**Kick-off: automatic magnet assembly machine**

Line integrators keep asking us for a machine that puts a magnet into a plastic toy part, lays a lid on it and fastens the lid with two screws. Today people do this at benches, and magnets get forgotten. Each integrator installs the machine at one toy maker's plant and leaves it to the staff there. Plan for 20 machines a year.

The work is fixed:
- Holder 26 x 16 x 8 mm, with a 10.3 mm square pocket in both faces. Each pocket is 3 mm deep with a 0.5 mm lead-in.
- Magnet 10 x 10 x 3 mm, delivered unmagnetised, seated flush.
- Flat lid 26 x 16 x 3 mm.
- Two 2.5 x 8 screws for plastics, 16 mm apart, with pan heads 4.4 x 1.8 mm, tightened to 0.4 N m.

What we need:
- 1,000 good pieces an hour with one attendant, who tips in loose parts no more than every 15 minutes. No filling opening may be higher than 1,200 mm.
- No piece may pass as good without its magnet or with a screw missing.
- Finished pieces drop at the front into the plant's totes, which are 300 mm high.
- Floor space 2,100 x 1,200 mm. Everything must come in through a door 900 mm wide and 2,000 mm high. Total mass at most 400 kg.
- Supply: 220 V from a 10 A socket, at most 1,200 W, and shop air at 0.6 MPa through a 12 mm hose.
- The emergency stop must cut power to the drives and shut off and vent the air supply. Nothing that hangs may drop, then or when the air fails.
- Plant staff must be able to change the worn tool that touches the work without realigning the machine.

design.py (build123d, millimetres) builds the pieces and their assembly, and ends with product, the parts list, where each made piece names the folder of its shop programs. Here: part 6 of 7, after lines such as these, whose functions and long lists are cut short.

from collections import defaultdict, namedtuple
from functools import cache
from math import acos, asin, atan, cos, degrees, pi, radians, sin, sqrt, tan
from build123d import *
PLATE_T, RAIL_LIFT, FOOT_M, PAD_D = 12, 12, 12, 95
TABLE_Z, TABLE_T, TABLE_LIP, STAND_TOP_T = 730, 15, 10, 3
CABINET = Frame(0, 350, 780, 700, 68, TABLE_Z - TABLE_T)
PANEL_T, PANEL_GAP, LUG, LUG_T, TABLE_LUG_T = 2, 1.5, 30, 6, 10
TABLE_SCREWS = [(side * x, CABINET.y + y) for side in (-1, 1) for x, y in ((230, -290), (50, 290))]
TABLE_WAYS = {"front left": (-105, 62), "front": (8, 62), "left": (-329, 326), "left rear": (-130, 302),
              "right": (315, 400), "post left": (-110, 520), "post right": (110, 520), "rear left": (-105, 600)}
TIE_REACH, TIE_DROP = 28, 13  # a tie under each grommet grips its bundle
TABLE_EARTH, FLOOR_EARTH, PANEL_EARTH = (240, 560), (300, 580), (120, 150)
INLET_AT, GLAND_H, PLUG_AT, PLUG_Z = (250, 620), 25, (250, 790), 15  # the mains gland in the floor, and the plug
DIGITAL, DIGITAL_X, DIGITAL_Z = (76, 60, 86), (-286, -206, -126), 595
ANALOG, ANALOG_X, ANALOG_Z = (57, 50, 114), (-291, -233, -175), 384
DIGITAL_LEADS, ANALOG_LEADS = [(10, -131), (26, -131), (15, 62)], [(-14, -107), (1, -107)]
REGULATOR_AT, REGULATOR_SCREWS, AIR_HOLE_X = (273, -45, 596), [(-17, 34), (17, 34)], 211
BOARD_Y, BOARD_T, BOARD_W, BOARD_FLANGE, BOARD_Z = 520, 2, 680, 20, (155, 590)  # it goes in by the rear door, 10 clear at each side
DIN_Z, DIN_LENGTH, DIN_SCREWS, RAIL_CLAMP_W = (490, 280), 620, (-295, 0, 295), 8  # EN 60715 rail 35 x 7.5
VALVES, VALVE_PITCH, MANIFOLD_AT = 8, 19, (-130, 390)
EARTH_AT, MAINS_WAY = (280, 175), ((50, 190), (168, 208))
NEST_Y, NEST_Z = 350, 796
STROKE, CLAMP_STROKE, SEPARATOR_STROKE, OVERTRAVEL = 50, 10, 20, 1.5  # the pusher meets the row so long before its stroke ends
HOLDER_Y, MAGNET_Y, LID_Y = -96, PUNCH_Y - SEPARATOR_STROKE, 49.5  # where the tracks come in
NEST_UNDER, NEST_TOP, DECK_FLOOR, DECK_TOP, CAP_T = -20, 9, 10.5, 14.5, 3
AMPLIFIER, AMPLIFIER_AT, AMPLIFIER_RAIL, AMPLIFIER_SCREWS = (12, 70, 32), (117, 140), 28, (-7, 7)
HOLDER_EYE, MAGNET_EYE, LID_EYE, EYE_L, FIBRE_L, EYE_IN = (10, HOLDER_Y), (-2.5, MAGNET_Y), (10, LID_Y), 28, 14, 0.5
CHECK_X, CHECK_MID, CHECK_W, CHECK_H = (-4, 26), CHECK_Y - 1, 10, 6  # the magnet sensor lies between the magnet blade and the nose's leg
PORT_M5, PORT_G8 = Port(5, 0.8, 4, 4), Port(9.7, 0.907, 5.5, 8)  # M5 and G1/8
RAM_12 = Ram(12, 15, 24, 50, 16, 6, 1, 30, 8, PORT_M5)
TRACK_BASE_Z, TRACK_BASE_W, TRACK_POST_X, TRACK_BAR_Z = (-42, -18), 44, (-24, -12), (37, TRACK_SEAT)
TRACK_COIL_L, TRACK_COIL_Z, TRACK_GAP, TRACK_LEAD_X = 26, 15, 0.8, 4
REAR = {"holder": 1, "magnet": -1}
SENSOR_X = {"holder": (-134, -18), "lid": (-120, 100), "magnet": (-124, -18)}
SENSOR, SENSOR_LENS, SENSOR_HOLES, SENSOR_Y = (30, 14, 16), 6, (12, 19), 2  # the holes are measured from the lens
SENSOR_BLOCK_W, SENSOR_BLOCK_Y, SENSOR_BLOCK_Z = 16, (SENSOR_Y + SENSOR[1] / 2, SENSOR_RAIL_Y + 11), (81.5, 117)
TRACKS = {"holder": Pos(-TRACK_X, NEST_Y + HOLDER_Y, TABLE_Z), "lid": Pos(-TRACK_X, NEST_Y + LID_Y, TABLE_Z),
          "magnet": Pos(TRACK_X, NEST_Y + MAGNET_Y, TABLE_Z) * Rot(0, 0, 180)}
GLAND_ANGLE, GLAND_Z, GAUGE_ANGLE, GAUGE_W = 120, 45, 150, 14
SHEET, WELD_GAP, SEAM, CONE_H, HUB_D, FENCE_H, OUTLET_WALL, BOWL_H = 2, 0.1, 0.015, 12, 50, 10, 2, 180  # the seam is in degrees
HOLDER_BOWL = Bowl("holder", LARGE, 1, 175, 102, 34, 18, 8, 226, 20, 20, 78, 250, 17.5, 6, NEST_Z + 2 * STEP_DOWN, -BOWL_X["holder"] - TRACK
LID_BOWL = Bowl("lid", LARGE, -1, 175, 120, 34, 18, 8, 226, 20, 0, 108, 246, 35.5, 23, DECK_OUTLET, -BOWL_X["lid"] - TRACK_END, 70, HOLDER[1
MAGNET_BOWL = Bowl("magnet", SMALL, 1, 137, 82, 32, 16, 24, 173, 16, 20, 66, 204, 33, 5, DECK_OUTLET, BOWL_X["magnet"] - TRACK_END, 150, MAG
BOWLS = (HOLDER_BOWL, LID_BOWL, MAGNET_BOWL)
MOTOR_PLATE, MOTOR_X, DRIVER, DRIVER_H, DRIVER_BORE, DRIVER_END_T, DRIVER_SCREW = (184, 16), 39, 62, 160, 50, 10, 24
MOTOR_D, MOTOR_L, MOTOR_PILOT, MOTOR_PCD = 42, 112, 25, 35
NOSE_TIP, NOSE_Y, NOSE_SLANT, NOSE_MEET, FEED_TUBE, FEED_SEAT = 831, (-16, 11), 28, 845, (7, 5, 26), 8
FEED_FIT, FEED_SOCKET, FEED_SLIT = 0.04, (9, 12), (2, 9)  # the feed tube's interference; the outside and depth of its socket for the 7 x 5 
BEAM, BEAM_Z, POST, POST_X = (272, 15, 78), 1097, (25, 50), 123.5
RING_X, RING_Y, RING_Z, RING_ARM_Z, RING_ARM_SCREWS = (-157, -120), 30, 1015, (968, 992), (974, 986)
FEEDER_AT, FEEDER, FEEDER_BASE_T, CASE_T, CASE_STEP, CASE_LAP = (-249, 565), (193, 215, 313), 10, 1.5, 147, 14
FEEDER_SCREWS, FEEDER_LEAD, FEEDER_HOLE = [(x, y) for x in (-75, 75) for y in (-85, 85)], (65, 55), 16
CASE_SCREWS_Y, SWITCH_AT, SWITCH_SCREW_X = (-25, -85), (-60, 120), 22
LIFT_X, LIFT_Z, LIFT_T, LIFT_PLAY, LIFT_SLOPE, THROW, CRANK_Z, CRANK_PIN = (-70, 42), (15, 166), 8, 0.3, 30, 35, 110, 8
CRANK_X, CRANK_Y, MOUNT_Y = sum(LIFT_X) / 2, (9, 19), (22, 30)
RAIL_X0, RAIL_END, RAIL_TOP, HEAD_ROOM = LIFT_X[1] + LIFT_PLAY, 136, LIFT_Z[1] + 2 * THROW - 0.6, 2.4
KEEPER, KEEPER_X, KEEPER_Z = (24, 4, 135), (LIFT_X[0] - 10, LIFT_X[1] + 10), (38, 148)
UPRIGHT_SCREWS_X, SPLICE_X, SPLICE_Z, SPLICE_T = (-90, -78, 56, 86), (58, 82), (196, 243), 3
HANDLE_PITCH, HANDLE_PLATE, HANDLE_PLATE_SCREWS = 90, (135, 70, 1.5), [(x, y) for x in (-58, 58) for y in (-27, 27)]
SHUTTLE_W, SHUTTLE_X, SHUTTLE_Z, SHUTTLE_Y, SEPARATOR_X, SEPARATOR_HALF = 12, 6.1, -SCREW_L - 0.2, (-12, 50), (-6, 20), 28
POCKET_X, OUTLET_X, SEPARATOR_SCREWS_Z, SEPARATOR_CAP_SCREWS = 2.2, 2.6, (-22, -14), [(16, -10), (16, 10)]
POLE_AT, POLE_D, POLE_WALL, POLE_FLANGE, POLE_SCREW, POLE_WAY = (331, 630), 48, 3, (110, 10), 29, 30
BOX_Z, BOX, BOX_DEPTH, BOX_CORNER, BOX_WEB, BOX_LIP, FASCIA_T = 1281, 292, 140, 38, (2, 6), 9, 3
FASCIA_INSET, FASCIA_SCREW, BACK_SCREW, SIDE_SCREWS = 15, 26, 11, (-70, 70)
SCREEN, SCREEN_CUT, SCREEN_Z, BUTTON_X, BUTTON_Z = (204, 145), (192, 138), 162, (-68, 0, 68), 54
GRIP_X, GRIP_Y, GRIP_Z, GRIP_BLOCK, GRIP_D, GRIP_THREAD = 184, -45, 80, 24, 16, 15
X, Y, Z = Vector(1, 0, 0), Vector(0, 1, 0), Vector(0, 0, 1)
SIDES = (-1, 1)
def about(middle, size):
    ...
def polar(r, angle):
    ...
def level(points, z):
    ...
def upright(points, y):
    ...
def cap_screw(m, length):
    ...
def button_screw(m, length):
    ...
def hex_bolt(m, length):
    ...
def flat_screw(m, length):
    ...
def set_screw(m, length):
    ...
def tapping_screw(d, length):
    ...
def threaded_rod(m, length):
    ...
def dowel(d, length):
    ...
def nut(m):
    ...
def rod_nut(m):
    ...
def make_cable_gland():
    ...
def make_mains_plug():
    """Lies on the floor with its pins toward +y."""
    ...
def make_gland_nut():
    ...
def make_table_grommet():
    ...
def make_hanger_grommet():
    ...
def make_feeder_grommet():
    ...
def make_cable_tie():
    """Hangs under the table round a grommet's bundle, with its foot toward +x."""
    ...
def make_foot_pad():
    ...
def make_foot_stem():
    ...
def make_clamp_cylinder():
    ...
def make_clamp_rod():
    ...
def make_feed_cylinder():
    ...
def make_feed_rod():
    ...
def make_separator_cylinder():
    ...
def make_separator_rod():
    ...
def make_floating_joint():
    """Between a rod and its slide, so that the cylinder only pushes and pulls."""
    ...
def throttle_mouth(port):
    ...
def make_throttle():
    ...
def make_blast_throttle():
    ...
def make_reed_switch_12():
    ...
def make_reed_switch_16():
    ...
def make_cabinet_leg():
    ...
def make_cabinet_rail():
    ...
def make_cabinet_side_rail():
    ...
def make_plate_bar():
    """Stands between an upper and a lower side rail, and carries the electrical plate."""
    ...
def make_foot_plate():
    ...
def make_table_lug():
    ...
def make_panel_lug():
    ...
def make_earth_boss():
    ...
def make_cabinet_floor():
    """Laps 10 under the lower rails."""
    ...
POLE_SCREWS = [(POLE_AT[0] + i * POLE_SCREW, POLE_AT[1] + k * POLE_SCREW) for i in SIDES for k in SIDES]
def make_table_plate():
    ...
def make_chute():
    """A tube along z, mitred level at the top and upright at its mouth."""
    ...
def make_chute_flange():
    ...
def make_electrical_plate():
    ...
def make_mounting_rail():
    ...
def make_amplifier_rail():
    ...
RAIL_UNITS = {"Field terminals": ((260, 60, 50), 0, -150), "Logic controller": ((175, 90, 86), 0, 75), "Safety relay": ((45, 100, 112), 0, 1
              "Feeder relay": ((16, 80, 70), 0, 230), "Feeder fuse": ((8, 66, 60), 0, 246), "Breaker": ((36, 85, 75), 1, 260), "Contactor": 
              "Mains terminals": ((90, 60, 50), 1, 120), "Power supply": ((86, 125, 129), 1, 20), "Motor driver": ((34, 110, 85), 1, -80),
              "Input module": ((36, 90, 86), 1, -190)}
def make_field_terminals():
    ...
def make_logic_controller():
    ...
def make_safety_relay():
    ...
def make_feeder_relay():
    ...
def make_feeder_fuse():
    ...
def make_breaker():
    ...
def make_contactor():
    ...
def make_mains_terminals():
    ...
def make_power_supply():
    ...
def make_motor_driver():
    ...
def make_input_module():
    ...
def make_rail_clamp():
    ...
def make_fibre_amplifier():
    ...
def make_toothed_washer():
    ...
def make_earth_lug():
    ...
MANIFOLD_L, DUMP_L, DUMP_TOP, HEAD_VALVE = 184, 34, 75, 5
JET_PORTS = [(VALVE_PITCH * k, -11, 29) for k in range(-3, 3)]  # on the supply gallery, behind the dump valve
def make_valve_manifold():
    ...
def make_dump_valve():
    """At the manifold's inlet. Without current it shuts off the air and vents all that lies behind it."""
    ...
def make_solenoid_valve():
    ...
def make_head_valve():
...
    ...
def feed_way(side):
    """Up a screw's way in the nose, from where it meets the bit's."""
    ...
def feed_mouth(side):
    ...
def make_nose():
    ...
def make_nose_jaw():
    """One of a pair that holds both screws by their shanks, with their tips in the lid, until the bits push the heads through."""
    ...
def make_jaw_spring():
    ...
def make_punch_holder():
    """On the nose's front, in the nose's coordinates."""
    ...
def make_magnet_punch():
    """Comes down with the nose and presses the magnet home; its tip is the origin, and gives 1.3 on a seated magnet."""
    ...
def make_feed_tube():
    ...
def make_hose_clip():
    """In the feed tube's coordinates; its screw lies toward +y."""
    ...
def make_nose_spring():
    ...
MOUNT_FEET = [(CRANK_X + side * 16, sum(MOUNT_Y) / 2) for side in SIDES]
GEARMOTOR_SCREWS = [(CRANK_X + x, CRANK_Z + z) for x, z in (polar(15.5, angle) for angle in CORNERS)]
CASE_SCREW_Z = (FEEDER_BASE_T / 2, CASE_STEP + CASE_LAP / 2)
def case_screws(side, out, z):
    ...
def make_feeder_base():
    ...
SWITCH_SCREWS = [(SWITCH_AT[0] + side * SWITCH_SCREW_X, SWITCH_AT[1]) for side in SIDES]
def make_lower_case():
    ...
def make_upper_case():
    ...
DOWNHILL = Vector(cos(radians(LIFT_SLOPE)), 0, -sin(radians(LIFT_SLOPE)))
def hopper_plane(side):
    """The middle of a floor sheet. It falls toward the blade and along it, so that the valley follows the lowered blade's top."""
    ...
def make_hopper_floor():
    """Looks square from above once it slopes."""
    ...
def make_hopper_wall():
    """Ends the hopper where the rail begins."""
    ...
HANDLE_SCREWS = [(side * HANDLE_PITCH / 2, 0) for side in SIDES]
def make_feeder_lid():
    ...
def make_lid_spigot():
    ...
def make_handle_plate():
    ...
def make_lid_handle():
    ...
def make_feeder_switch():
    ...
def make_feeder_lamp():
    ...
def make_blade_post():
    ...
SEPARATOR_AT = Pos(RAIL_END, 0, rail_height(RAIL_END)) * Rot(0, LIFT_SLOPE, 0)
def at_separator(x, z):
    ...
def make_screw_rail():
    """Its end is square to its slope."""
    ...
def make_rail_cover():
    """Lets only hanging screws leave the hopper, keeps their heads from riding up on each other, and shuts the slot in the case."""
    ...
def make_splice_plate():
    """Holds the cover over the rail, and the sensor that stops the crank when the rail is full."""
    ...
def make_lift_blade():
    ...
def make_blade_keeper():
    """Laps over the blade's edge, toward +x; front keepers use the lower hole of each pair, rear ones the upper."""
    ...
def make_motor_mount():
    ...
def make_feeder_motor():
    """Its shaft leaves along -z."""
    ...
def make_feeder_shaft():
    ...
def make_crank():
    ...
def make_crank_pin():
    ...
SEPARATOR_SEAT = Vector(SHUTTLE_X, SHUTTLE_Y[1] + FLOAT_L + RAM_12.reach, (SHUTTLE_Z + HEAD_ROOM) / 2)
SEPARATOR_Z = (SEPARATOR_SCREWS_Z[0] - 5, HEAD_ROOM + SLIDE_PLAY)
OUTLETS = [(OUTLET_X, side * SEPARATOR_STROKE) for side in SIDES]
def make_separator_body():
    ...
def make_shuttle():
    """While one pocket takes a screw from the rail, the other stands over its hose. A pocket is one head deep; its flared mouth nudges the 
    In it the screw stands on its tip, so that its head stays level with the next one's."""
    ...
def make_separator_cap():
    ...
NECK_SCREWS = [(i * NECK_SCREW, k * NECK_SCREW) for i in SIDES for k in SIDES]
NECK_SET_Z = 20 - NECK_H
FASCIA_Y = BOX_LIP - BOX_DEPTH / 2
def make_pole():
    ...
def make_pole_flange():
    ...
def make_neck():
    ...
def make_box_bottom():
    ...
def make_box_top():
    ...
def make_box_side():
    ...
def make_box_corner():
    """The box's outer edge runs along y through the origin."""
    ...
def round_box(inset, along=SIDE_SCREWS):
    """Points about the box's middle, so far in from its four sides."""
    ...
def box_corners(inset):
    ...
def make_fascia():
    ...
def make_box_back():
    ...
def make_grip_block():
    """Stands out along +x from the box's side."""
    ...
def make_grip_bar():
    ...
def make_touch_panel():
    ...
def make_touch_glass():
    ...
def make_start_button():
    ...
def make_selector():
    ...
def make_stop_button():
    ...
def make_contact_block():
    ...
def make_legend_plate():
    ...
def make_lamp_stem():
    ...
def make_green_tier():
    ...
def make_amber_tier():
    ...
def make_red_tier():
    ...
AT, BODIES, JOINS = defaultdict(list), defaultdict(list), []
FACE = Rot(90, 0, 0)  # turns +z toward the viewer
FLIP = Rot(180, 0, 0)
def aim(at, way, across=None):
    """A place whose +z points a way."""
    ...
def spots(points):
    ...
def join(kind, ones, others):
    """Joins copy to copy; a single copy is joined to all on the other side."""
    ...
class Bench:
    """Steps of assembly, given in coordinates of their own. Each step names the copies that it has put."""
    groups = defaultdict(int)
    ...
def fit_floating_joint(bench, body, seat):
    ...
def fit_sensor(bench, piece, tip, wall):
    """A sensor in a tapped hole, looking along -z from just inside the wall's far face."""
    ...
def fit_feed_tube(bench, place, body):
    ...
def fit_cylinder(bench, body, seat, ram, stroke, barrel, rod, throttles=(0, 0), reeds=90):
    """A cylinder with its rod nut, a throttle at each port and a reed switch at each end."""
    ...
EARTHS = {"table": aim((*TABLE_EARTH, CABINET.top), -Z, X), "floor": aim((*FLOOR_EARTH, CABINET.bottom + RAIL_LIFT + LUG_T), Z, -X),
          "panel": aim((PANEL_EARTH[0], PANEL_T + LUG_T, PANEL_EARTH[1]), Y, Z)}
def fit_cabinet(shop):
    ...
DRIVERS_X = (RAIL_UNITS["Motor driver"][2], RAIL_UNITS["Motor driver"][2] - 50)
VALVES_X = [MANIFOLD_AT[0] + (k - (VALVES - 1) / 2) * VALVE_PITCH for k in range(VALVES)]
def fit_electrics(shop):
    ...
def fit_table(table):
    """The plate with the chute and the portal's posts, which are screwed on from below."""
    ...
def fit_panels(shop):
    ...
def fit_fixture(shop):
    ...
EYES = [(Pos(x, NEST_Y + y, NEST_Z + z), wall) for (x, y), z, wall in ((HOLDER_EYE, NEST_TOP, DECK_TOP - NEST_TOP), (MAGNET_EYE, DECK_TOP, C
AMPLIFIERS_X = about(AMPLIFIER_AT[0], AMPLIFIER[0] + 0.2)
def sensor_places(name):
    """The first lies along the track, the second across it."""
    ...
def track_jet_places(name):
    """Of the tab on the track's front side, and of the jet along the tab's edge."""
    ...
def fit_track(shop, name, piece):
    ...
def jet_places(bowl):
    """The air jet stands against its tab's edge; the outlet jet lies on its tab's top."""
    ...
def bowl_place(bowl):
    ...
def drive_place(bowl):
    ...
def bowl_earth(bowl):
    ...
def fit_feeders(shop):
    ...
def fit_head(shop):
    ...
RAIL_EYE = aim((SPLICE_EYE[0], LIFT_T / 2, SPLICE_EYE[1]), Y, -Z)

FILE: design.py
def fit_screw_feeder(shop):
    works = shop.aside("screw feeder", Pos(*FEEDER_AT, TABLE_Z))
    works.put(make_feeder_base())
    works.put(make_feeder_grommet(), Pos(*FEEDER_LEAD), Z, 20)
    works.put(make_blade_post())
    works.put(make_screw_rail())
    drive = works.aside("crank drive")
    axle = Pos(CRANK_X, MOUNT_Y[1], CRANK_Z) * Rot(-90, 0, 0)
    drive.put(make_motor_mount())
    by = drive.unit([(make_feeder_motor(), axle), (make_feeder_shaft(), axle, "crank")], Y, 40)
    drive.screw(cap_screw(3, 8), upright(GEARMOTOR_SCREWS, MOUNT_Y[0] + 3.5), Y)
    drive.put(make_crank(), Pos(CRANK_X, CRANK_Y[0], CRANK_Z), -Y, 20, "crank")
    drive.screw(set_screw(4, 6), [(CRANK_X + 8.5, sum(CRANK_Y) / 2, CRANK_Z)], -X, "crank")
    drive.put(make_crank_pin(), Pos(CRANK_X, CRANK_Y[1], CRANK_Z - THROW) * FACE, -Y, 20, "crank")
    drive.screw(set_screw(4, 5), [(CRANK_X + CRANK_PIN / 2 + 5, sum(CRANK_Y) / 2, CRANK_Z - THROW)], -X, "crank")
    works.take(drive)
    works.screw(flat_screw(4, 20), level([(x, 0) for x in UPRIGHT_SCREWS_X] + MOUNT_FEET, 0), Z)
    for side, turns in ((1, (FLIP, Rot(0, 0, 180))), (-1, (Location(), Rot(0, 180, 0)))):
        works.put(make_blade_keeper(), [Pos(x, side * LIFT_T / 2, sum(KEEPER_Z) / 2) * turn for x, turn in zip(KEEPER_X, turns)], side * Y, 20)
        works.screw(cap_screw(3, 10), [(x, side * (LIFT_T / 2 + KEEPER[1]), z + 5 * side) for x in KEEPER_X for z in KEEPER_Z], -side * Y)
        if side > 0:
            works.put(make_lift_blade(), way=-Y, travel=30, body="lift blade")
    works.put(make_rail_cover())
    works.put(make_splice_plate(), Pos(0, LIFT_T / 2, 0), Y, 20)
    works.screw(cap_screw(4, 10), [(x, LIFT_T / 2 + SPLICE_T, z) for x in SPLICE_X for z in SPLICE_Z], -Y)
    fit_sensor(works, make_part_sensor(), RAIL_EYE, SPLICE_T)
    uppers = []
    for side, turn in ((-1, Location()), (1, Rot(0, 0, 180))):
        works.put(make_lower_case(), turn, side * Y, 120)
        upper = works.aside("hopper half")
        case = upper.put(make_upper_case(), turn)
        floor = upper.put(make_hopper_floor(), hopper_plane(side).location, -side * Y, 120)
        wall = upper.put(make_hopper_wall(), Pos(RAIL_X0 + CASE_T / 2, 0, 0) * Rot(0, 0, 90 - 90 * side), -side * Y, 120)
        join("weld", case, floor + wall)
        join("weld", floor, wall)
        works.take(upper, side * Y, 120)
        uppers += case
        half = Bench(works.at * turn)
        for k in SIDES:
            half.screw(button_screw(3, 6), case_screws(k, CASE_T, CASE_SCREW_Z[0]), -k * X)
            half.screw(tapping_screw(2.9, 6.5), case_screws(k, 2 * CASE_T, CASE_SCREW_Z[1]), -k * X)
        works.steps += half.steps
    gate, seat = works.aside("separator", SEPARATOR_AT), aim(SEPARATOR_SEAT, -Y, X)
    body = gate.put(make_separator_body())
    for side, outlet in zip(SIDES, level(OUTLETS, SEPARATOR_Z[0] + FEED_SEAT)):
        fit_feed_tube(gate, aim(outlet, -Z, -side * X), body)
    gate.put(make_shuttle(), body="shuttle")
    fit_floating_joint(gate, "shuttle", seat)
    gate.put(make_separator_cap(), Pos(0, 0, SEPARATOR_Z[1]))
    gate.screw(cap_screw(3, 10), level(SEPARATOR_CAP_SCREWS, SEPARATOR_Z[1] + 5), -Z)
    gate.put(make_blast_throttle(), spots(level(OUTLETS, SEPARATOR_Z[1] + 5)), Z, 15)
    slide = fit_cylinder(gate, "shuttle", seat, RAM_12, SEPARATOR_STROKE, make_separator_cylinder(), make_separator_rod())
    works.take(gate, DOWNHILL, 30)
    works.screw(cap_screw(4, 30), upright([at_separator(SEPARATOR_X[1], z) for z in SEPARATOR_SCREWS_Z], 0), -DOWNHILL)
    face = Pos(SWITCH_AT[0], -FEEDER[1] / 2 - CASE_T, SWITCH_AT[1])
    works.unit([(make_feeder_switch(), face), (make_feeder_lamp(), face * Pos(-11, -22, 0) * FACE)], -Y, 30)
    works.screw(tapping_screw(2.9, 9.5), upright(SWITCH_SCREWS, -FEEDER[1] / 2 - CASE_T - 4), Y)
    lid = works.aside("feeder lid", Pos(0, 0, FEEDER[2]))
    join("rests", lid.put(make_feeder_lid()), uppers)
    lid.put(make_lid_spigot(), Pos(0, 0, -SHEET), -Z, 20)
    lid.put(make_handle_plate(), Pos(0, 0, SHEET))
    lid.screw(button_screw(3, 6), level(HANDLE_PLATE_SCREWS, SHEET + HANDLE_PLATE[2]), -Z)
    lid.put(make_lid_handle(), Pos(0, 0, SHEET + HANDLE_PLATE[2]))
    lid.screw(button_screw(4, 12), level(HANDLE_SCREWS, -SHEET), Z)
    works.take(lid)
    shop.take(works)
    shop.screw(cap_screw(6, 25), [(FEEDER_AT[0] + x, FEEDER_AT[1] + y, CABINET.top) for x, y in FEEDER_SCREWS], Z)
    return by, slide


def fit_operator_box(shop):
    pole = shop.aside("pole", Pos(*POLE_AT, TABLE_Z))
    join("weld", pole.put(make_pole_flange()), pole.put(make_pole(), Pos(0, 0, POLE_FLANGE[1])))
    shop.take(pole)
    shop.screw(cap_screw(8, 20), level(POLE_SCREWS, TABLE_Z + POLE_FLANGE[1]), -Z)

    box = shop.aside("operator box", Pos(*POLE_AT, BOX_Z))
    middle = Pos(0, 0, BOX / 2)
    fascia = box.put(make_fascia(), middle * Pos(0, FASCIA_Y, 0))
    for k, piece in enumerate((make_box_bottom(), make_box_side(), make_box_top(), make_box_side())):
        side = box.aside("box side", middle * Rot(0, 90 * k, 0) * Pos(0, 0, -BOX / 2))
        side.put(piece)
        face, back = BOX_WEB
        if k == 0:
            side.put(make_neck(), Pos(0, 0, face), -Z, 30)
            side.screw(cap_screw(6, 16), level(NECK_SCREWS, back), -Z)
        elif k == 2:
            side.unit([(make_lamp_stem(), Pos(0, 0, face) * FLIP)] + [(tier, Pos(0, 0, face) * FLIP * Pos(0, 0, 85 + 32 * n))
                       for n, tier in enumerate((make_green_tier(), make_amber_tier(), make_red_tier()))], -Z, 30)
        else:
            grip, out = side.aside("grip"), BOX / 2 - GRIP_X
            grip.put(make_grip_bar(), aim((0, GRIP_Y, out), X))
            for end in SIDES:
                grip.put(make_grip_block(), aim((end * GRIP_Z, GRIP_Y, face), end * X, -Z), end * X, 20)
                grip.screw(cap_screw(6, 30), [(end * (GRIP_Z + GRIP_BLOCK / 2 - 7), GRIP_Y, out)], -end * X)
            side.take(grip, -Z, 30)
            side.screw(cap_screw(6, 16), [(end * GRIP_Z, GRIP_Y, back) for end in SIDES], -Z)
        box.take(side, (Rot(0, 90 * k, 0) * Pos(-Z)).position, 40)
    box.screw(cap_screw(3, 8), [(x, FASCIA_Y + FASCIA_T, BOX / 2 + z) for x, z in round_box(FASCIA_SCREW)], -Y)
    box.put(make_box_corner(), [middle * Rot(0, 90 * k, 0) * Pos(-BOX / 2, 0, -BOX / 2) for k in range(4)], -Y, BOX_DEPTH + 10)
    box.screw(tapping_screw(2.9, 9.5), [(x, FASCIA_Y + FASCIA_T, BOX / 2 + z) for x, z in box_corners(FASCIA_SCREW)], -Y)
    screen = Pos(0, FASCIA_Y, SCREEN_Z)
    bezel, glass = box.unit([(make_touch_panel(), screen), (make_touch_glass(), screen)], -Y, 50)
    join("snap", [bezel], fascia)
    join("glue", [glass], [bezel])
    buttons = [Pos(x, FASCIA_Y, BUTTON_Z) * FACE for x in BUTTON_X]
    box.put(make_legend_plate(), buttons, -Y, 20)
    for piece, place in zip((make_start_button(), make_selector(), make_stop_button()), buttons):
        box.put(piece, place * Pos(0, 0, 1), -Y, 30)
    box.put(make_contact_block(), [place * Pos(0, 0, -FASCIA_T) for place in buttons], Y, 30)
    box.put(make_box_back(), middle * Pos(0, BOX_DEPTH / 2, 0), Y, 20)
    box.screw(button_screw(3, 8), [(x, BOX_DEPTH / 2 + SHEET, BOX / 2 + z) for x, z in round_box(BACK_SCREW)], -Y)
    box.screw(tapping_screw(2.9, 9.5), [(x, BOX_DEPTH / 2 + SHEET, BOX / 2 + z) for x, z in box_corners(BACK_SCREW - 2)], -Y)
    shop.take(box)
    shop.screw(set_screw(8, 25), [(POLE_AT[0] - POLE_D / 2 - 25, POLE_AT[1], BOX_Z + BOX_WEB[0] + NECK_SET_Z)], X)


# ======================================================================== Cables, tubes and hoses

BLACK_LEAD, GREY_LEAD, EARTH_LEAD, BLACK_TUBE, PALE_HOSE = "black rubber", "#8b8f94 plastic", "#9fc21e plastic", "#15161a plastic", "#dfe0dc plastic"
UPPER_DUCT, LOWER_DUCT, TERMINAL_Y = 670, 615, BOARD_Y + BOARD_T + 25


def cable(d, finish, corners, body="frame", carried=1):
    """Straight runs from corner to corner, each corner rounded as far as its runs allow. The first corners ride on a body."""
    corners = [Vector(corner) for corner in corners]
    runs = [b - a for a, b in zip(corners, corners[1:])]
    ways = [run.normalized() for run in runs]
    bent = [False] + [a.dot(b) < 0.9999 for a, b in zip(ways, ways[1:])] + [False]
    through = [[body, corners[0], ways[0]]]
    for k in range(1, len(corners)):
        on = body if k < carried else "frame"
        reach = min(12 * d, runs[k - 1].length / (1 + bent[k - 1]), runs[k].length / (1 + bent[k + 1])) if bent[k] else 0
        if (corners[k] - ways[k - 1] * reach - through[-1][1]).length > 3:
            through.append([on, corners[k] - ways[k - 1] * reach, ways[k - 1]])
        if bent[k]:
            through.append([on, corners[k] + ways[k] * reach, ways[k]])
    return {"d": d, "finish": finish, "through": through}


class Loom:
    """Hands out the free places in the table's grommets and on the terminals."""

    def __init__(self):
        self.taken = defaultdict(int)

    def next(self, name):
        self.taken[name] += 1
        return self.taken[name] - 1

    def down(self, way, height, thick=False):
        """From a height over the table down through a grommet."""
        k = self.next((way, thick))
        x, y, _ = Vector(TABLE_WAYS[way]) + Vector(polar(4.8, 120 * k) if thick else polar(12, 33 * k))
        return [(x, y, z) for z in (height, TABLE_Z + 3, CABINET.top - TIE_DROP - 1, UPPER_DUCT)]

    def terminal(self, unit, edge, rise=45, at=None, y=TERMINAL_Y):
        """Into the upper (1) or lower (-1) row of a unit on the rail."""
        (w, h, _), row, x = RAIL_UNITS[unit]
        x = (x if at is None else at) - w / 2 + 4 + 6.2 * self.next((unit, edge, at))
        z = DIN_Z[row] + edge * h / 2
        return [(x, y, z + edge * rise), (x, y, z)]

    def signal(self, unit="Field terminals"):
        """Over the electrical plate, and down into the upper rail."""
        return self.terminal(unit, 1, LOWER_DUCT - DIN_Z[0] - RAIL_UNITS[unit][0][1] / 2)


def valve_port(valve, port):
    x, y, z = VALVES_X[valve], BOARD_Y - 63, MANIFOLD_AT[1] + 8 - 16 * port
    return [(x, y - 30 - 15 * port, LOWER_DUCT), (x, y - 30 - 15 * port, z), (x, y, z)]


def leaving(start, length):
    point, way = start
    return [point, point + way * length]


def fixture_cables(loom, slides):
    # valve; the grommet and the height over it for the tubes, and for the switches' leads
    ways = {"holder pusher": (0, "front left", 775, "front", 765), "ejector": (1, "left rear", 790, "left rear", 755), "lid blade": (2, "rear left", 830, "rear left", 870),
            "shuttle": (3, "rear left", 830, "rear left", 845), "clamp": (6, "post right", 835, "post right", 790), "magnet blade": (7, "front", 780, "front", 755)}
    for name, (valve, tube_way, tube_z, lead_way, lead_z) in ways.items():
        for k, (tube, lead) in enumerate(zip(slides[name].tubes, slides[name].leads)):
            yield cable(4, BLACK_TUBE, leaving(tube, (20 if "front" in tube_way else 32) + 6 * k) + loom.down(tube_way, tube_z) + valve_port(valve, k))
            x, y, _ = lead[0]
            past = {"shuttle": [(-45, y, 925), (-45, 620, 870)], "ejector": [(x, NEST_Y + 12, 765), (x, 315 - 5 * k, 750)], "magnet blade": [(76 - 4 * k, 78 + 4 * k, 750)]}.get(name, [])
            yield cable(2.8, BLACK_LEAD, leaving(lead, 22 if lead_z > 780 else 9) + past + loom.down(lead_way, lead_z) + loom.signal())
    yield cable(3, GREY_LEAD, [(65, NEST_Y + 17, NEST_Z + 27), (95, NEST_Y + 17, NEST_Z + 37)] + loom.down("post right", 810) + loom.signal())
    (front, back), z = about(AMPLIFIER_AT[1], AMPLIFIER[1]), TABLE_Z + 14
    for (place, _), x in zip(EYES, AMPLIFIERS_X):
        head = place.position + Z * (EYE_IN + FIBRE_L)
        yield cable(2.2, BLACK_LEAD, leaving((head, Z), 10) + [(x - 30, NEST_Y + HOLDER_Y + 5, head.Z + 5), (x - 25, back + 50, z), (x, back + 20, z), (x, back, z)])
        yield cable(4, BLACK_LEAD, [(x, front, z), (x, front - 20, z), (40, 2 * AMPLIFIER_AT[0] - x - 40, z - 5)] + loom.down("front", 755) + loom.signal())
    yield cable(2.8, BLACK_LEAD, leaving((EYES[2][0].position + Z * (EYE_IN + EYE_L), Z), 20) + [(50, 470, 860)] + loom.down("post right", 845) + loom.signal())
    check = Vector(CHECK_X[1], NEST_Y + CHECK_MID, NEST_Z + NEST_TOP + CHECK_H / 2)
    yield cable(2.8, BLACK_LEAD, leaving((check, X), 7) + [check + Vector(62, 0, 28)] + loom.down("post right", 820) + loom.signal())


def track_cables(loom):
    for name, way in (("holder", "left"), ("magnet", "right")):
        track = Bench(TRACKS[name])
        for k, place in enumerate(sensor_places(name)):
            top = (track.at * place * Pos(sum(SENSOR_HOLES) / 2, 0, SENSOR[2] / 2)).position
            over_rail = [(top.X, top.Y + y, TABLE_Z + SENSOR_BLOCK_Z[1] + 18 - 15 * k) for y in (0, 55)]
            yield cable(2.8, BLACK_LEAD, [top] + over_rail + loom.down(way, 800) + loom.signal(), f"{name} track")
    for x, way in zip(SENSOR_X["lid"], ("left", "left rear")):
        end = (TRACKS["lid"] * Pos(x, 0, track_levels("lid")[0] - EYE_IN - EYE_L)).position
        yield cable(2.8, BLACK_LEAD, leaving((end, -Z), 18) + loom.down(way, 760) + loom.signal(), "lid track")


def jet_hoses(loom):
    """From each jet to a throttle of its own on the manifold."""
    def past_pan(bowl, drop):
        return (bowl_place(bowl) * Pos(jet_screws(bowl)[0].y_axis.direction * 10 - Z * drop) * jet_places(bowl)[0]).position

    (holder,), (lid,), (magnet, outlet) = ([bowl_place(bowl) * place for place in jet_places(bowl)] for bowl in BOWLS)
    holder_track, magnet_track = (TRACKS[name] * track_jet_places(name)[1] for name in REAR)
    over_stand = [(800, 345, 600), (745, 325, 555), (565, 335, 556), (475, 372, 685), (400, 388, 775)]
    runs = [(holder, "holder bowl", 12, [past_pan(HOLDER_BOWL, 90), (-900, 270, 725), (-640, 300, 720), (-450, 310, 715), (-400, 315, 770)], "left"),
            (lid, "lid bowl", 12, [past_pan(LID_BOWL, 115), (-560, 775, 680), (-440, 640, 680), (-450, 400, 700), (-400, 345, 765)], "left"),
            (magnet, "magnet bowl", 12, [past_pan(MAGNET_BOWL, 60), (790, 570, 690), (825, 420, 645)] + over_stand, "right"),
            (outlet, "magnet bowl", 35, [(785, 300, 700)] + [(x, y - 5, z + 2) for x, y, z in over_stand], "right"),
            (holder_track, "holder track", 12, [(-195, 250, 755)], "left rear"),
            (magnet_track, "magnet track", 12, [(195, 300, 752), (200, 360, 745)], "right")]
    for (place, body, lead, hang, way), port in zip(runs, JET_PORTS):
        mouth = (Pos(MANIFOLD_AT[0], BOARD_Y, MANIFOLD_AT[1]) * Pos(port) * Rot(0, 0, -90) * Pos(throttle_mouth(PORT_M5))).position
        into = [(mouth.X, mouth.Y - 30, LOWER_DUCT), mouth - Y * 30, mouth]
        yield cable(4, BLACK_TUBE, leaving((place.position, -place.x_axis.direction), lead) + hang + loom.down(way, 760) + into, body)


def head_cables(loom, slides):
    top, y = MOTOR_Z + DRIVER_H + DRIVER_END_T + GLAND_H, NEST_Y
    for side, driver in zip(SIDES, DRIVERS_X[::-1]):
        x = side * MOTOR_X
        loop = [(x, y, MOTOR_Z + MOTOR_L), (x, y, top), (x, y, top + 70), (150 + 12 * side, 440 + 22 * side, top + 50), (150 + 2 * side, 440 + 12 * side, 1460),
                (55, 452 + 8 * side, 1300), (105, 500 + 5 * side, 1160)]
        into = loom.terminal("Motor driver", 1, at=driver)
        behind = [(into[0][0], TERMINAL_Y + 65, z) for z in (LOWER_DUCT, into[0][2])]
        yield cable(8, BLACK_LEAD, loop + loom.down("post right", 1050, thick=True) + behind + into, "head slide", 3)
    lower, upper = slides["head slide"].stems
    for side, one, other in ((-1, lower, upper), (1, upper, lower)):  # each check valve is piloted from the other's line
        yield cable(4, BLACK_TUBE, [one + X * 5 * side, one + X * 35 * side, other + X * 35 * side, other + X * 5 * side])
    for k, (tube, lead) in enumerate(zip(slides["head slide"].tubes, slides["head slide"].leads)):
        fall = [(-107, 462, 1308)] * k + [(-112 - 14 * k, 505, 1160)]
        yield cable(8, BLACK_TUBE, leaving(tube, 55 - 12 * k) + fall + loom.down("post left", 1000, thick=True) + valve_port(HEAD_VALVE, k))
        yield cable(2.8, BLACK_LEAD, leaving(lead, 40 + 8 * k) + [(-20, 490 + 8 * k, 1150)] + loom.down("post left", 1000) + loom.signal())

def screw_feeder_cables(loom):
    feeder, gap = Bench(Pos(*FEEDER_AT, TABLE_Z)), (FEEDER_AT[0] + FEEDER[0] / 2 + 2 * CASE_T - POST_X - POST[0] / 2) / 2
    ring_y, gate = NEST_Y + RING_Y, Bench(feeder.at * SEPARATOR_AT)
    rises = {1: [(gap, 468, 790), (gap, 495, RING_Z), (gap, 425, RING_Z), (RING_X[0], 398, RING_Z)],
             -1: [(-80, 560, 790), (-80, 500, RING_Z), (-100, 440, RING_Z), (RING_X[1], 405, RING_Z)]}
    arcs = {1: [(RING_X[0], 310, RING_Z), (-70, 300, 1055), (25, 310, 1000)], -1: [(RING_X[1], 324, RING_Z), (-58, 324, 1005)]}
    for k, (side, outlet) in enumerate(zip((1, -1), OUTLETS)):
        start, up = gate.point(*outlet, SEPARATOR_Z[0] + FEED_SEAT - FEED_TUBE[2]), gate.way(Z)
        nose = feed_mouth(side) + Vector(0, NEST_Y, NOSE_TIP) + feed_way(side) * (FEED_TUBE[2] - FEED_SEAT)
        ring = [(RING_X[k], ring_y + 3, RING_Z), (RING_X[k], ring_y - 22, RING_Z)]
        hose = [start + up * FEED_SOCKET[1], start, start - up * 20, (gap, start.Y, rises[side][0][2])] + rises[side] + ring + arcs[side]
        hose += [nose + feed_way(side) * along for along in (45, 0, -FEED_SOCKET[1])]
        yield cable(FEED_TUBE[0], PALE_HOSE, hose[::-1], "nose", 3)
        blow = gate.point(Vector(*outlet, SEPARATOR_Z[1] + 5) + throttle_mouth(PORT_M5))
        yield cable(4, BLACK_TUBE, leaving((blow, gate.way(X)), 35) + loom.down("rear left", 825) + valve_port(4, k))
        under = RING_Z - 47
        yield cable(3, BLACK_LEAD, [(RING_X[k], ring_y - 9, under), (RING_X[k], ring_y - 9, under - 30), (gap, 425, 880 - 8 * k), (gap, 455, 785 - 8 * k), (gap, 500, 780 - 8 * k)] + loom.down("post left", 765) + loom.signal())
    switch = feeder.point(SWITCH_AT[0] + 27, -FEEDER[1] / 2 - CASE_T - 11, SWITCH_AT[1] - 5)
    yield cable(5, BLACK_LEAD, leaving((switch, X), 60) + [(gap, 435, 765), (gap, 500, 760)] + loom.down("post left", 755) + loom.signal("Feeder relay"))
    motor, hole = feeder.point(CRANK_X + 17, 80, CRANK_Z), feeder.point(*FEEDER_LEAD, 0)
    drop = [hole + Z * z for z in (70, 12, -TABLE_T - 3, UPPER_DUCT - TABLE_Z)]
    yield cable(5, BLACK_LEAD, leaving((motor, X), 35) + [point + Y * 2 for point in drop] + loom.signal("Feeder relay"))
    sensor = Bench(feeder.at * RAIL_EYE * Pos(0, 0, EYE_IN + EYE_L))
    yield cable(2.8, BLACK_LEAD, [sensor.point(0, 0, 0), sensor.point(0, 0, 15), sensor.point(60, 0, 15)] + [point - Y * 3 for point in drop] + loom.signal())


def from_lug(place, length):
    """Out of a ring terminal's barrel."""
    return [(place * Pos(along, 0, 2.5)).position for along in (16, 16 + length)]


def through_panel(x, z, inside=45):
    return [(x, -3, z), (x, PANEL_T + 3, z), (x, inside, z)]


def controller_cables(loom):
    def from_case(x, z, height, offset):
        u, v = offset
        return [(x + u, -26, z - height / 2), (x + u, -26, z + v)] + through_panel(x + u, z + v)

    def to_mains():
        (x, y, _), end = loom.terminal("Mains terminals", -1)
        return [(x, BOARD_Y - 50, sum(MAINS_WAY[1]) / 2), (x, y, sum(MAINS_WAY[1]) / 2), end]

    below = {"left": (-329, 200, 600), "right": (120, 330, 480)}  # clear of the track drives and the chute
    hangs = {"holder": ("left", [(-400, 300, 785), (-450, 235, 660), (-490, 150, 610)]),
             "lid": ("left", [(-408, 318, 790), (-460, 300, 660), (-545, 340, 545)]),
             "magnet": ("right", [(395, 380, 775), (470, 360, 685), (560, 322, 556), (760, 312, 556), (840, 380, 610)])}
    for x, bowl in zip(DIGITAL_X, BOWLS):
        mains, coil, control = DIGITAL_LEADS
        yield cable(6, BLACK_LEAD, from_case(x, DIGITAL_Z, DIGITAL[2], mains) + to_mains())
        d, (way, hang) = bowl.drive, hangs[bowl.name]
        drive, angle, z = Bench(drive_place(bowl)), GLAND_ANGLE, d.shoulder + GLAND_Z
        winding, inner = d.under - d.core[0] / 4 - 0.3 * d.core[2], 1.4 * d.foot + 0.3 * d.core[0] + 6
        inside = [drive.point(*polar(r, angle), h) for r, h in ((d.cover_r + 45, z), (d.cover_r + 3, z), (d.cover_r - 5, z), (inner + 6, z), (inner - 6, winding),
                                                                  ((d.core[1] + d.core[0] / 3) / 2, winding))]
        yield cable(6, BLACK_LEAD, from_case(x, DIGITAL_Z, DIGITAL[2], coil) + [below[way]] + loom.down(way, 775, thick=True)[::-1] + hang + inside)
        core = from_lug(drive.at * bowl_earth(bowl), 9)
        yield cable(2.5, EARTH_LEAD, core + [Vector(core[1].X, core[1].Y, inside[0].Z), drive.point(*polar(d.cover_r, angle), z)])
        plug = Vector(x - 16, -32, DIGITAL_Z + DIGITAL[2] / 2 + 28)
        yield cable(3, BLACK_LEAD, [plug, plug + Z * 22, (x + control[0], -22, DIGITAL_Z + control[1] + 22), (x + control[0], -16, DIGITAL_Z + control[1])]
                    + through_panel(x + control[0], DIGITAL_Z + control[1]) + loom.signal())
    for x, place in zip(ANALOG_X, TRACKS.values()):
        mains, coil = ANALOG_LEADS
        yield cable(6, BLACK_LEAD, from_case(x, ANALOG_Z, ANALOG[2], mains) + to_mains())
        rise = [(place * Pos(TRACK_LEAD_X, 0, z)).position for z in (-250, TRACK_BASE_Z[0] - 20, -7)]
        yield cable(6, BLACK_LEAD, from_case(x, ANALOG_Z, ANALOG[2], coil) + rise)
        core = [(place * Pos(point)).position for point in ((-70, 15, -32), (-70, 15, -90), (TRACK_LEAD_X, 0, -130))]
        yield cable(2.5, EARTH_LEAD, from_lug(place * aim(TRACK_EARTH, -TRACK_THROW, Y), 11) + core + rise[:1] + through_panel(x + coil[0], ANALOG_Z + coil[1])[::-1])
    yield cable(3.5, EARTH_LEAD, from_lug(EARTHS["panel"], 20) + [(PANEL_EARTH[0], 60, sum(MAINS_WAY[1]) / 2)] + to_mains())


def cabinet_cables(loom):
    floor = CABINET.bottom + RAIL_LIFT
    yield cable(9, BLACK_LEAD, [(PLUG_AT[0], PLUG_AT[1] - 22, PLUG_Z), (*INLET_AT, PLUG_Z), (*INLET_AT, floor - CASE_T - GLAND_H), (*INLET_AT, floor + 10), (*INLET_AT, floor + 60)]
                + loom.terminal("Breaker", -1, 55))
    links = [(6, "Breaker", 1, "Contactor", 1), (6, "Breaker", 1, "Mains terminals", 1), (6, "Mains terminals", -1, "Power supply", -1), (6, "Contactor", -1, "Mains terminals", -1),
             (6, "Power supply", 1, "Field terminals", -1), (5, "Power supply", 1, "Logic controller", -1), (5, "Power supply", 1, "Safety relay", -1), (6, "Power supply", 1, "Contactor", 1),
             (4, "Safety relay", -1, "Contactor", 1), (6, "Logic controller", -1, "Field terminals", -1), (4, "Logic controller", -1, "Feeder relay", -1),
             (4, "Feeder fuse", -1, "Feeder relay", -1), (4, "Safety relay", -1, "Logic controller", -1)]
    for k, (d, one, one_edge, other, other_edge) in enumerate(links):
        y = TERMINAL_Y - 15 + 7 * (k % 4)
        yield cable(d, GREY_LEAD, loom.terminal(one, one_edge, 35, y=y)[::-1] + loom.terminal(other, other_edge, 35, y=y))
    yield cable(5, GREY_LEAD, loom.terminal("Logic controller", -1, 35, y=TERMINAL_Y + 13)[::-1] + loom.terminal("Input module", 1, 80, y=TERMINAL_Y + 13))
    beside = [(RAIL_UNITS["Feeder fuse"][2] + 30, TERMINAL_Y, DIN_Z[0] + z) for z in (-90, 68)]
    yield cable(4, GREY_LEAD, loom.terminal("Contactor", 1, 35)[::-1] + beside + loom.terminal("Feeder fuse", 1, 35))
    for k, x in enumerate(DRIVERS_X):
        yield cable(6, GREY_LEAD, loom.terminal("Contactor", -1, 105 + 10 * k, y=TERMINAL_Y + 25)[::-1] + loom.terminal("Motor driver", -1, 90 + 10 * k, x, TERMINAL_Y + 25))
        yield cable(4, GREY_LEAD, loom.terminal("Field terminals", -1, y=TERMINAL_Y - 15)[::-1] + loom.terminal("Motor driver", 1, at=x, y=TERMINAL_Y - 15))
        yield cable(3, GREY_LEAD, loom.terminal("Motor driver", 1, 30 - 10 * k, x, TERMINAL_Y + 13)[::-1] + loom.terminal("Input module", 1, 40 - 10 * k, y=TERMINAL_Y + 13))
    yield cable(3.5, EARTH_LEAD, from_lug(aim((EARTH_AT[0], BOARD_Y + BOARD_T, EARTH_AT[1]), Y, Z), 25) + loom.terminal("Mains terminals", -1, 30))
    yield cable(3.5, EARTH_LEAD, from_lug(EARTHS["floor"], 25) + [(220, 580, 140)] + loom.terminal("Mains terminals", -1, 40))
    yield cable(3.5, EARTH_LEAD, from_lug(EARTHS["table"], 40) + [(296, 560, 385)] + loom.terminal("Mains terminals", 1, 75))
    plug = Vector(MANIFOLD_AT[0] - MANIFOLD_L / 2 - 24, BOARD_Y - 11, MANIFOLD_AT[1])
    yield cable(8, GREY_LEAD, leaving((plug, -X), 35) + [(plug.X - 35, BOARD_Y - 35, LOWER_DUCT + 15)] + loom.signal("Logic controller"))
    coil = Vector(MANIFOLD_AT[0] + (MANIFOLD_L + DUMP_L) / 2, BOARD_Y - 12, MANIFOLD_AT[1] + DUMP_TOP)
    yield cable(5, GREY_LEAD, leaving((coil, Z), 60) + [(coil.X, coil.Y - 15, LOWER_DUCT + 10)] + loom.signal("Safety relay"))

    box = Bench(Pos(*POLE_AT, BOX_Z))
    ends = [(6, "Logic controller", [(-20, FASCIA_Y + 32, SCREEN_Z), (-20, 30, SCREEN_Z)]), (5, "Field terminals", [(0, 0, BOX - BOX_WEB[0] - 10), (0, 0, 230), (20, 40, 150)])]
    ends += [(4, unit, [(x, FASCIA_Y + FASCIA_T + 48, BUTTON_Z + 10), (x, 30, BUTTON_Z + 10)] + [(-25, 40, 110)] * (x == 0))
             for x, unit in zip(BUTTON_X, ("Field terminals", "Field terminals", "Safety relay"))]
    ends += [(4, "Safety relay", [(BUTTON_X[0], FASCIA_Y + FASCIA_T + 48, BUTTON_Z - 8), (BUTTON_X[0], 20, BUTTON_Z - 8)])]  # the start button's second contact resets it
    for k, (d, unit, start) in enumerate(ends):
        x, y = polar(8, 90 + 60 * k)
        pole = [box.point(x, y, z) for z in (30, 0, CABINET.top - 3 - BOX_Z, UPPER_DUCT - BOX_Z)]
        yield cable(d, GREY_LEAD, [box.point(*point) for point in start] + pole + loom.signal(unit))

    x, y, z = REGULATOR_AT
    yield cable(12, BLACK_TUBE, [(x + 111, y, z - 26), (x + 111, y, z - 65), (312, y, 380), (285, y, 240), (305, y, 130), (320, -20, 45), (335, 95, 8), (445, 140, 8), (470, 250, 8), (410, 420, 8), (400, 560, 8), (300, 600, 8), (150, 740, 8)])
    inlet = Vector(MANIFOLD_AT[0] + MANIFOLD_L / 2 + DUMP_L + 22, BOARD_Y - 12, MANIFOLD_AT[1])
    yield cable(12, BLACK_TUBE, [(AIR_HOLE_X, y + 26, z), (AIR_HOLE_X, 10, z), (AIR_HOLE_X, 120, z), (140, BOARD_Y - 40, inlet.Z), inlet + X * 60, inlet])


def lay_cables(slides):
    loom = Loom()
    return [*fixture_cables(loom, slides), *track_cables(loom), *jet_hoses(loom), *head_cables(loom, slides), *screw_feeder_cables(loom), *controller_cables(loom),
            *cabinet_cables(loom)]


if __name__ == "__main__":
    shop = Bench()
    fit_cabinet(shop)
    fit_electrics(shop)
    table = shop.aside("table")
    fit_table(table)
    slides = fit_fixture(table)
    crank_motor, slides["shuttle"] = fit_screw_feeder(table)
    tracks = {name: fit_track(table, name, piece) for name, piece in (("holder", make_holder_track()), ("lid", make_lid_track()), ("magnet", make_magnet_track()))}
    shop.take(table, [(0, 0, 60), (0, 100, 0), (0, 0, 400)])
    shop.screw(flat_screw(8, 25), level(TABLE_SCREWS, TABLE_Z), -Z)
    slides["head slide"], spindles, head = fit_head(shop)
    fit_operator_box(shop)
    fit_panels(shop)
    feeders = fit_feeders(shop)
    shop.put(make_mains_plug(), Pos(*PLUG_AT), Y)

    assembly = Compound(children=[
        *[at * make_cabinet_leg() for at in AT["Cabinet leg"]],  # Cabinet leg
        *[at * make_cabinet_rail() for at in AT["Cabinet rail"]],  # Cabinet rail
        *[at * make_cabinet_side_rail() for at in AT["Cabinet side rail"]],  # Cabinet side rail
        *[at * make_foot_plate() for at in AT["Foot plate"]],  # Foot plate
        *[at * make_table_lug() for at in AT["Table lug"]],  # Table lug
        *[at * make_plate_bar() for at in AT["Plate bar"]],  # Plate bar
        *[at * make_panel_lug() for at in AT["Panel lug"]],  # Panel lug
        AT["Cabinet floor"][0] * make_cabinet_floor(),  # Cabinet floor-1
        *[at * make_earth_boss() for at in AT["Earth boss"]],  # Earth boss
        *[at * make_earth_lug() for at in AT["Earth lug"]],  # Earth lug
        *[at * make_toothed_washer() for at in AT["Toothed washer"]],  # Toothed washer
        *[at * button_screw(4, 6) for at in AT["Button screw M4x6"]],  # Button screw M4x6
        *[at * make_foot_pad() for at in AT["Foot pad"]],  # Foot pad
        *[at * make_foot_stem() for at in AT["Foot stem"]],  # Foot stem
        *[at * nut(12) for at in AT["Nut M12"]],  # Nut M12
        *[at * make_cable_gland() for at in AT["Cable gland"]],  # Cable gland
        AT["Gland nut"][0] * make_gland_nut(),  # Gland nut-1
        AT["Electrical plate"][0] * make_electrical_plate(),  # Electrical plate-1
        *[at * make_mounting_rail() for at in AT["Mounting rail"]],  # Mounting rail
        *[at * button_screw(4, 8) for at in AT["Button screw M4x8"]],  # Button screw M4x8
        *[at * nut(4) for at in AT["Nut M4"]],  # Nut M4
        *[at * make_rail_clamp() for at in AT["Rail clamp"]],  # Rail clamp
        AT["Field terminals"][0] * make_field_terminals(),  # Field terminals-1
        AT["Logic controller"][0] * make_logic_controller(),  # Logic controller-1
        AT["Safety relay"][0] * make_safety_relay(),  # Safety relay-1
        AT["Feeder relay"][0] * make_feeder_relay(),  # Feeder relay-1
        AT["Feeder fuse"][0] * make_feeder_fuse(),  # Feeder fuse-1
        AT["Breaker"][0] * make_breaker(),  # Breaker-1
        AT["Contactor"][0] * make_contactor(),  # Contactor-1
        AT["Mains terminals"][0] * make_mains_terminals(),  # Mains terminals-1
        AT["Power supply"][0] * make_power_supply(),  # Power supply-1
        *[at * make_motor_driver() for at in AT["Motor driver"]],  # Motor driver
        AT["Input module"][0] * make_input_module(),  # Input module-1
        AT["Valve manifold"][0] * make_valve_manifold(),  # Valve manifold-1
        AT["Dump valve"][0] * make_dump_valve(),  # Dump valve-1
        *[at * make_solenoid_valve() for at in AT["Solenoid valve"]],  # Solenoid valve
        AT["Head valve"][0] * make_head_valve(),  # Head valve-1
        *[at * make_blast_throttle() for at in AT["Blast throttle"]],  # Blast throttle
        *[at * cap_screw(4, 30) for at in AT["Cap screw M4x30"]],  # Cap screw M4x30
        *[at * button_screw(6, 8) for at in AT["Button screw M6x8"]],  # Button screw M6x8
        AT["Table plate"][0] * make_table_plate(),  # Table plate-1
        *[at * make_table_grommet() for at in AT["Table grommet"]],  # Table grommet
        *[at * make_cable_tie() for at in AT["Cable tie"]],  # Cable tie
        *[at * dowel(6, 20) for at in AT["Dowel 6x20"]],  # Dowel 6x20
        *[at * make_portal_post() for at in AT["Portal post"]],  # Portal post
        *[at * cap_screw(8, 30) for at in AT["Cap screw M8x30"]],  # Cap screw M8x30
        *[at * dowel(6, 16) for at in AT["Dowel 6x16"]],  # Dowel 6x16
        AT["Chute flange"][0] * make_chute_flange(),  # Chute flange-1
        AT["Chute"][0] * make_chute(),  # Chute-1
        *[at * cap_screw(5, 12) for at in AT["Cap screw M5x12"]],  # Cap screw M5x12
        AT["Fixture base"][0] * make_fixture_base(),  # Fixture base-1
        *[at * make_nest_post() for at in AT["Nest post"]],  # Nest post
        *[at * dowel(6, 50) for at in AT["Dowel 6x50"]],  # Dowel 6x50
        AT["Nest"][0] * make_nest(),  # Nest-1
        AT["Magnet sensor"][0] * make_magnet_sensor(),  # Magnet sensor-1
        *[at * make_mouth_plate() for at in AT["Mouth plate"]],  # Mouth plate
        *[at * cap_screw(4, 10) for at in AT["Cap screw M4x10"]],  # Cap screw M4x10
        *[at * flat_screw(6, 55) for at in AT["Countersunk screw M6x55"]],  # Countersunk screw M6x55
        *[at * dowel(4, 16) for at in AT["Dowel 4x16"]],  # Dowel 4x16
        AT["Holder pusher"][0] * make_holder_pusher(),  # Holder pusher-1
        AT["Clamp jaw"][0] * make_clamp_jaw(),  # Clamp jaw-1
        AT["Ejector"][0] * make_ejector(),  # Ejector-1
        AT["Deck"][0] * make_deck(),  # Deck-1
        *[at * cap_screw(4, 16) for at in AT["Cap screw M4x16"]],  # Cap screw M4x16
        AT["Magnet blade"][0] * make_magnet_blade(),  # Magnet blade-1
        AT["Lid blade"][0] * make_lid_blade(),  # Lid blade-1
        AT["Front cap"][0] * make_front_cap(),  # Front cap-1
        AT["Rear cap"][0] * make_rear_cap(),  # Rear cap-1
        AT["Deck clamp"][0] * make_deck_clamp(),  # Deck clamp-1
        *[at * cap_screw(4, 35) for at in AT["Cap screw M4x35"]],  # Cap screw M4x35
        AT["Nest sensor"][0] * make_nest_sensor(),  # Nest sensor-1
        *[at * cap_screw(3, 30) for at in AT["Cap screw M3x30"]],  # Cap screw M3x30
        *[at * make_slide_rail() for at in AT["Slide rail"]],  # Slide rail
        *[at * cap_screw(3, 10) for at in AT["Cap screw M3x10"]],  # Cap screw M3x10
        *[at * make_slide_carriage() for at in AT["Slide carriage"]],  # Slide carriage
        AT["Pusher arm"][0] * make_pusher_arm(),  # Pusher arm-1
        *[at * cap_screw(3, 8) for at in AT["Cap screw M3x8"]],  # Cap screw M3x8
        AT["Blade arm"][0] * make_blade_arm(),  # Blade arm-1
        *[at * cap_screw(3, 16) for at in AT["Cap screw M3x16"]],  # Cap screw M3x16
        *[at * make_floating_joint() for at in AT["Floating joint"]],  # Floating joint
        AT["Pusher bracket"][0] * make_pusher_bracket(),  # Pusher bracket-1
        AT["Blade bracket"][0] * make_blade_bracket(),  # Blade bracket-1
        AT["Rear bracket"][0] * make_rear_bracket(),  # Rear bracket-1
        AT["Ejector bracket"][0] * make_ejector_bracket(),  # Ejector bracket-1
        *[at * flat_screw(5, 20) for at in AT["Countersunk screw M5x20"]],  # Countersunk screw M5x20
        *[at * make_feed_cylinder() for at in AT["Feed cylinder"]],  # Feed cylinder
        *[at * make_feed_rod() for at in AT["Feed rod"]],  # Feed rod
        *[at * rod_nut(6) for at in AT["Thin nut M6"]],  # Thin nut M6
        *[at * make_throttle() for at in AT["Throttle"]],  # Throttle
        *[at * make_reed_switch_12() for at in AT["Reed switch 12"]],  # Reed switch 12
        *[at * make_separator_cylinder() for at in AT["Separator cylinder"]],  # Separator cylinder
        *[at * make_separator_rod() for at in AT["Separator rod"]],  # Separator rod
        AT["Clamp cylinder"][0] * make_clamp_cylinder(),  # Clamp cylinder-1
        AT["Clamp rod"][0] * make_clamp_rod(),  # Clamp rod-1
        *[at * make_reed_switch_16() for at in AT["Reed switch 16"]],  # Reed switch 16
        *[at * cap_screw(6, 20) for at in AT["Cap screw M6x20"]],  # Cap screw M6x20
        AT["Amplifier rail"][0] * make_amplifier_rail(),  # Amplifier rail-1
        *[at * make_fibre_amplifier() for at in AT["Fibre amplifier"]],  # Fibre amplifier
        AT["Feeder base"][0] * make_feeder_base(),  # Feeder base-1
        AT["Feeder grommet"][0] * make_feeder_grommet(),  # Feeder grommet-1
        AT["Blade post"][0] * make_blade_post(),  # Blade post-1
        AT["Screw rail"][0] * make_screw_rail(),  # Screw rail-1
        AT["Motor mount"][0] * make_motor_mount(),  # Motor mount-1
        AT["Feeder motor"][0] * make_feeder_motor(),  # Feeder motor-1
        AT["Feeder shaft"][0] * make_feeder_shaft(),  # Feeder shaft-1
        AT["Crank"][0] * make_crank(),  # Crank-1
        *[at * set_screw(4, 6) for at in AT["Set screw M4x6"]],  # Set screw M4x6
        AT["Crank pin"][0] * make_crank_pin(),  # Crank pin-1
        AT["Set screw M4x5"][0] * set_screw(4, 5),  # Set screw M4x5-1
        *[at * flat_screw(4, 20) for at in AT["Countersunk screw M4x20"]],  # Countersunk screw M4x20
        *[at * make_blade_keeper() for at in AT["Blade keeper"]],  # Blade keeper
        AT["Lift blade"][0] * make_lift_blade(),  # Lift blade-1
        AT["Rail cover"][0] * make_rail_cover(),  # Rail cover-1
        AT["Splice plate"][0] * make_splice_plate(),  # Splice plate-1
        *[at * make_part_sensor() for at in AT["Part sensor"]],  # Part sensor
        *[at * make_lower_case() for at in AT["Lower case"]],  # Lower case
        *[at * make_upper_case() for at in AT["Upper case"]],  # Upper case
        *[at * make_hopper_floor() for at in AT["Hopper floor"]],  # Hopper floor
        *[at * make_hopper_wall() for at in AT["Hopper wall"]],  # Hopper wall
        *[at * button_screw(3, 6) for at in AT["Button screw M3x6"]],  # Button screw M3x6
        *[at * tapping_screw(2.9, 6.5) for at in AT["Tapping screw 2.9x6.5"]],  # Tapping screw 2.9x6.5
        AT["Separator body"][0] * make_separator_body(),  # Separator body-1
        *[at * make_feed_tube() for at in AT["Feed tube"]],  # Feed tube
        *[at * make_hose_clip() for at in AT["Hose clip"]],  # Hose clip
        AT["Shuttle"][0] * make_shuttle(),  # Shuttle-1
        AT["Separator cap"][0] * make_separator_cap(),  # Separator cap-1
        AT["Feeder switch"][0] * make_feeder_switch(),  # Feeder switch-1
        AT["Feeder lamp"][0] * make_feeder_lamp(),  # Feeder lamp-1
        *[at * tapping_screw(2.9, 9.5) for at in AT["Tapping screw 2.9x9.5"]],  # Tapping screw 2.9x9.5
        AT["Feeder lid"][0] * make_feeder_lid(),  # Feeder lid-1
        AT["Lid spigot"][0] * make_lid_spigot(),  # Lid spigot-1
        AT["Handle plate"][0] * make_handle_plate(),  # Handle plate-1
        AT["Lid handle"][0] * make_lid_handle(),  # Lid handle-1
        *[at * button_screw(4, 12) for at in AT["Button screw M4x12"]],  # Button screw M4x12
        *[at * cap_screw(6, 25) for at in AT["Cap screw M6x25"]],  # Cap screw M6x25
        *[at * make_track_base() for at in AT["Track base"]],  # Track base
        *[at * make_track_coil() for at in AT["Track coil"]],  # Track coil
        *[at * cap_screw(4, 20) for at in AT["Cap screw M4x20"]],  # Cap screw M4x20
        *[at * make_track_bar() for at in AT["Track bar"]],  # Track bar
        *[at * make_track_armature() for at in AT["Track armature"]],  # Track armature
        *[at * make_track_spring() for at in AT["Track spring"]],  # Track spring
        *[at * make_track_clamp() for at in AT["Track clamp"]],  # Track clamp
        *[at * make_track_cover() for at in AT["Track cover"]],  # Track cover
        *[at * make_track_hanger() for at in AT["Track hanger"]],  # Track hanger
        *[at * make_hanger_grommet() for at in AT["Hanger grommet"]],  # Hanger grommet
        *[at * threaded_rod(8, 55) for at in AT["Threaded rod M8x55"]],  # Threaded rod M8x55
        *[at * nut(8) for at in AT["Nut M8"]],  # Nut M8
        AT["Holder track"][0] * make_holder_track(),  # Holder track-1
        *[at * make_rail_post() for at in AT["Rail post"]],  # Rail post
        *[at * make_track_strip() for at in AT["Track strip"]],  # Track strip
        *[at * make_sensor_block() for at in AT["Sensor block"]],  # Sensor block
        *[at * make_sensor_rail() for at in AT["Sensor rail"]],  # Sensor rail
        *[at * make_track_sensor() for at in AT["Track sensor"]],  # Track sensor
        *[at * cap_screw(3, 20) for at in AT["Cap screw M3x20"]],  # Cap screw M3x20
        *[at * make_jet_tab() for at in AT["Jet tab"]],  # Jet tab
        *[at * make_track_jet() for at in AT["Track jet"]],  # Track jet
        AT["Lid track"][0] * make_lid_track(),  # Lid track-1
        AT["Magnet track"][0] * make_magnet_track(),  # Magnet track-1
        AT["Lead stay"][0] * make_lead_stay(),  # Lead stay-1
        *[at * cap_screw(4, 12) for at in AT["Cap screw M4x12"]],  # Cap screw M4x12
        *[at * flat_screw(8, 25) for at in AT["Countersunk screw M8x25"]],  # Countersunk screw M8x25
        AT["Portal beam"][0] * make_portal_beam(),  # Portal beam-1
        AT["Head plate"][0] * make_head_plate(),  # Head plate-1
        AT["Head sign"][0] * make_head_sign(),  # Head sign-1
        *[at * make_ball_rail() for at in AT["Ball rail"]],  # Ball rail
        *[at * make_absorber_block() for at in AT["Absorber block"]],  # Absorber block
        *[at * make_stop_block() for at in AT["Stop block"]],  # Stop block
        *[at * make_shock_absorber() for at in AT["Shock absorber"]],  # Shock absorber
        *[at * make_absorber_nut() for at in AT["Absorber nut"]],  # Absorber nut
        *[at * hex_bolt(6, 55) for at in AT["Hex bolt M6x55"]],  # Hex bolt M6x55
        *[at * make_ball_carriage() for at in AT["Ball carriage"]],  # Ball carriage
        AT["Lower carriage"][0] * make_lower_carriage(),  # Lower carriage-1
        AT["Upper carriage"][0] * make_upper_carriage(),  # Upper carriage-1
        AT["Rod lug"][0] * make_rod_lug(),  # Rod lug-1
        AT["Nose bracket"][0] * make_nose_bracket(),  # Nose bracket-1
        *[at * make_carriage_cheek() for at in AT["Carriage cheek"]],  # Carriage cheek
        *[at * cap_screw(5, 20) for at in AT["Cap screw M5x20"]],  # Cap screw M5x20
        AT["Bit guide"][0] * make_bit_guide(),  # Bit guide-1
        *[at * make_bit_bush() for at in AT["Bit bush"]],  # Bit bush
        *[at * make_lower_bush() for at in AT["Lower bush"]],  # Lower bush
        AT["Nose"][0] * make_nose(),  # Nose-1
        AT["Jaw spring"][0] * make_jaw_spring(),  # Jaw spring-1
        *[at * make_nose_jaw() for at in AT["Nose jaw"]],  # Nose jaw
        *[at * dowel(4, 35) for at in AT["Dowel 4x35"]],  # Dowel 4x35
        *[at * dowel(3, 8) for at in AT["Dowel 3x8"]],  # Dowel 3x8
        AT["Punch holder"][0] * make_punch_holder(),  # Punch holder-1
        *[at * cap_screw(3, 12) for at in AT["Cap screw M3x12"]],  # Cap screw M3x12
        AT["Magnet punch"][0] * make_magnet_punch(),  # Magnet punch-1
        *[at * rod_nut(8) for at in AT["Thin nut M8"]],  # Thin nut M8
        *[at * cap_screw(4, 25) for at in AT["Cap screw M4x25"]],  # Cap screw M4x25
        AT["Nose spring"][0] * make_nose_spring(),  # Nose spring-1
        AT["Motor plate"][0] * make_motor_plate(),  # Motor plate-1
        *[at * make_driver_flange() for at in AT["Driver flange"]],  # Driver flange
        *[at * make_spindle_motor() for at in AT["Spindle motor"]],  # Spindle motor
        *[at * make_spindle_shaft() for at in AT["Spindle shaft"]],  # Spindle shaft
        *[at * make_driver_housing() for at in AT["Driver housing"]],  # Driver housing
        *[at * make_driver_cap() for at in AT["Driver cap"]],  # Driver cap
        *[at * make_slip_clutch() for at in AT["Slip clutch"]],  # Slip clutch
        *[at * make_joint_yoke() for at in AT["Joint yoke"]],  # Joint yoke
        *[at * make_joint_cross() for at in AT["Joint cross"]],  # Joint cross
        *[at * set_screw(3, 4) for at in AT["Set screw M3x4"]],  # Set screw M3x4
        *[at * make_link_sleeve() for at in AT["Link sleeve"]],  # Link sleeve
        *[at * make_link_spring() for at in AT["Link spring"]],  # Link spring
        *[at * make_link_shaft() for at in AT["Link shaft"]],  # Link shaft
        *[at * dowel(2, 10) for at in AT["Dowel 2x10"]],  # Dowel 2x10
        *[at * make_driver_bit() for at in AT["Driver bit"]],  # Driver bit
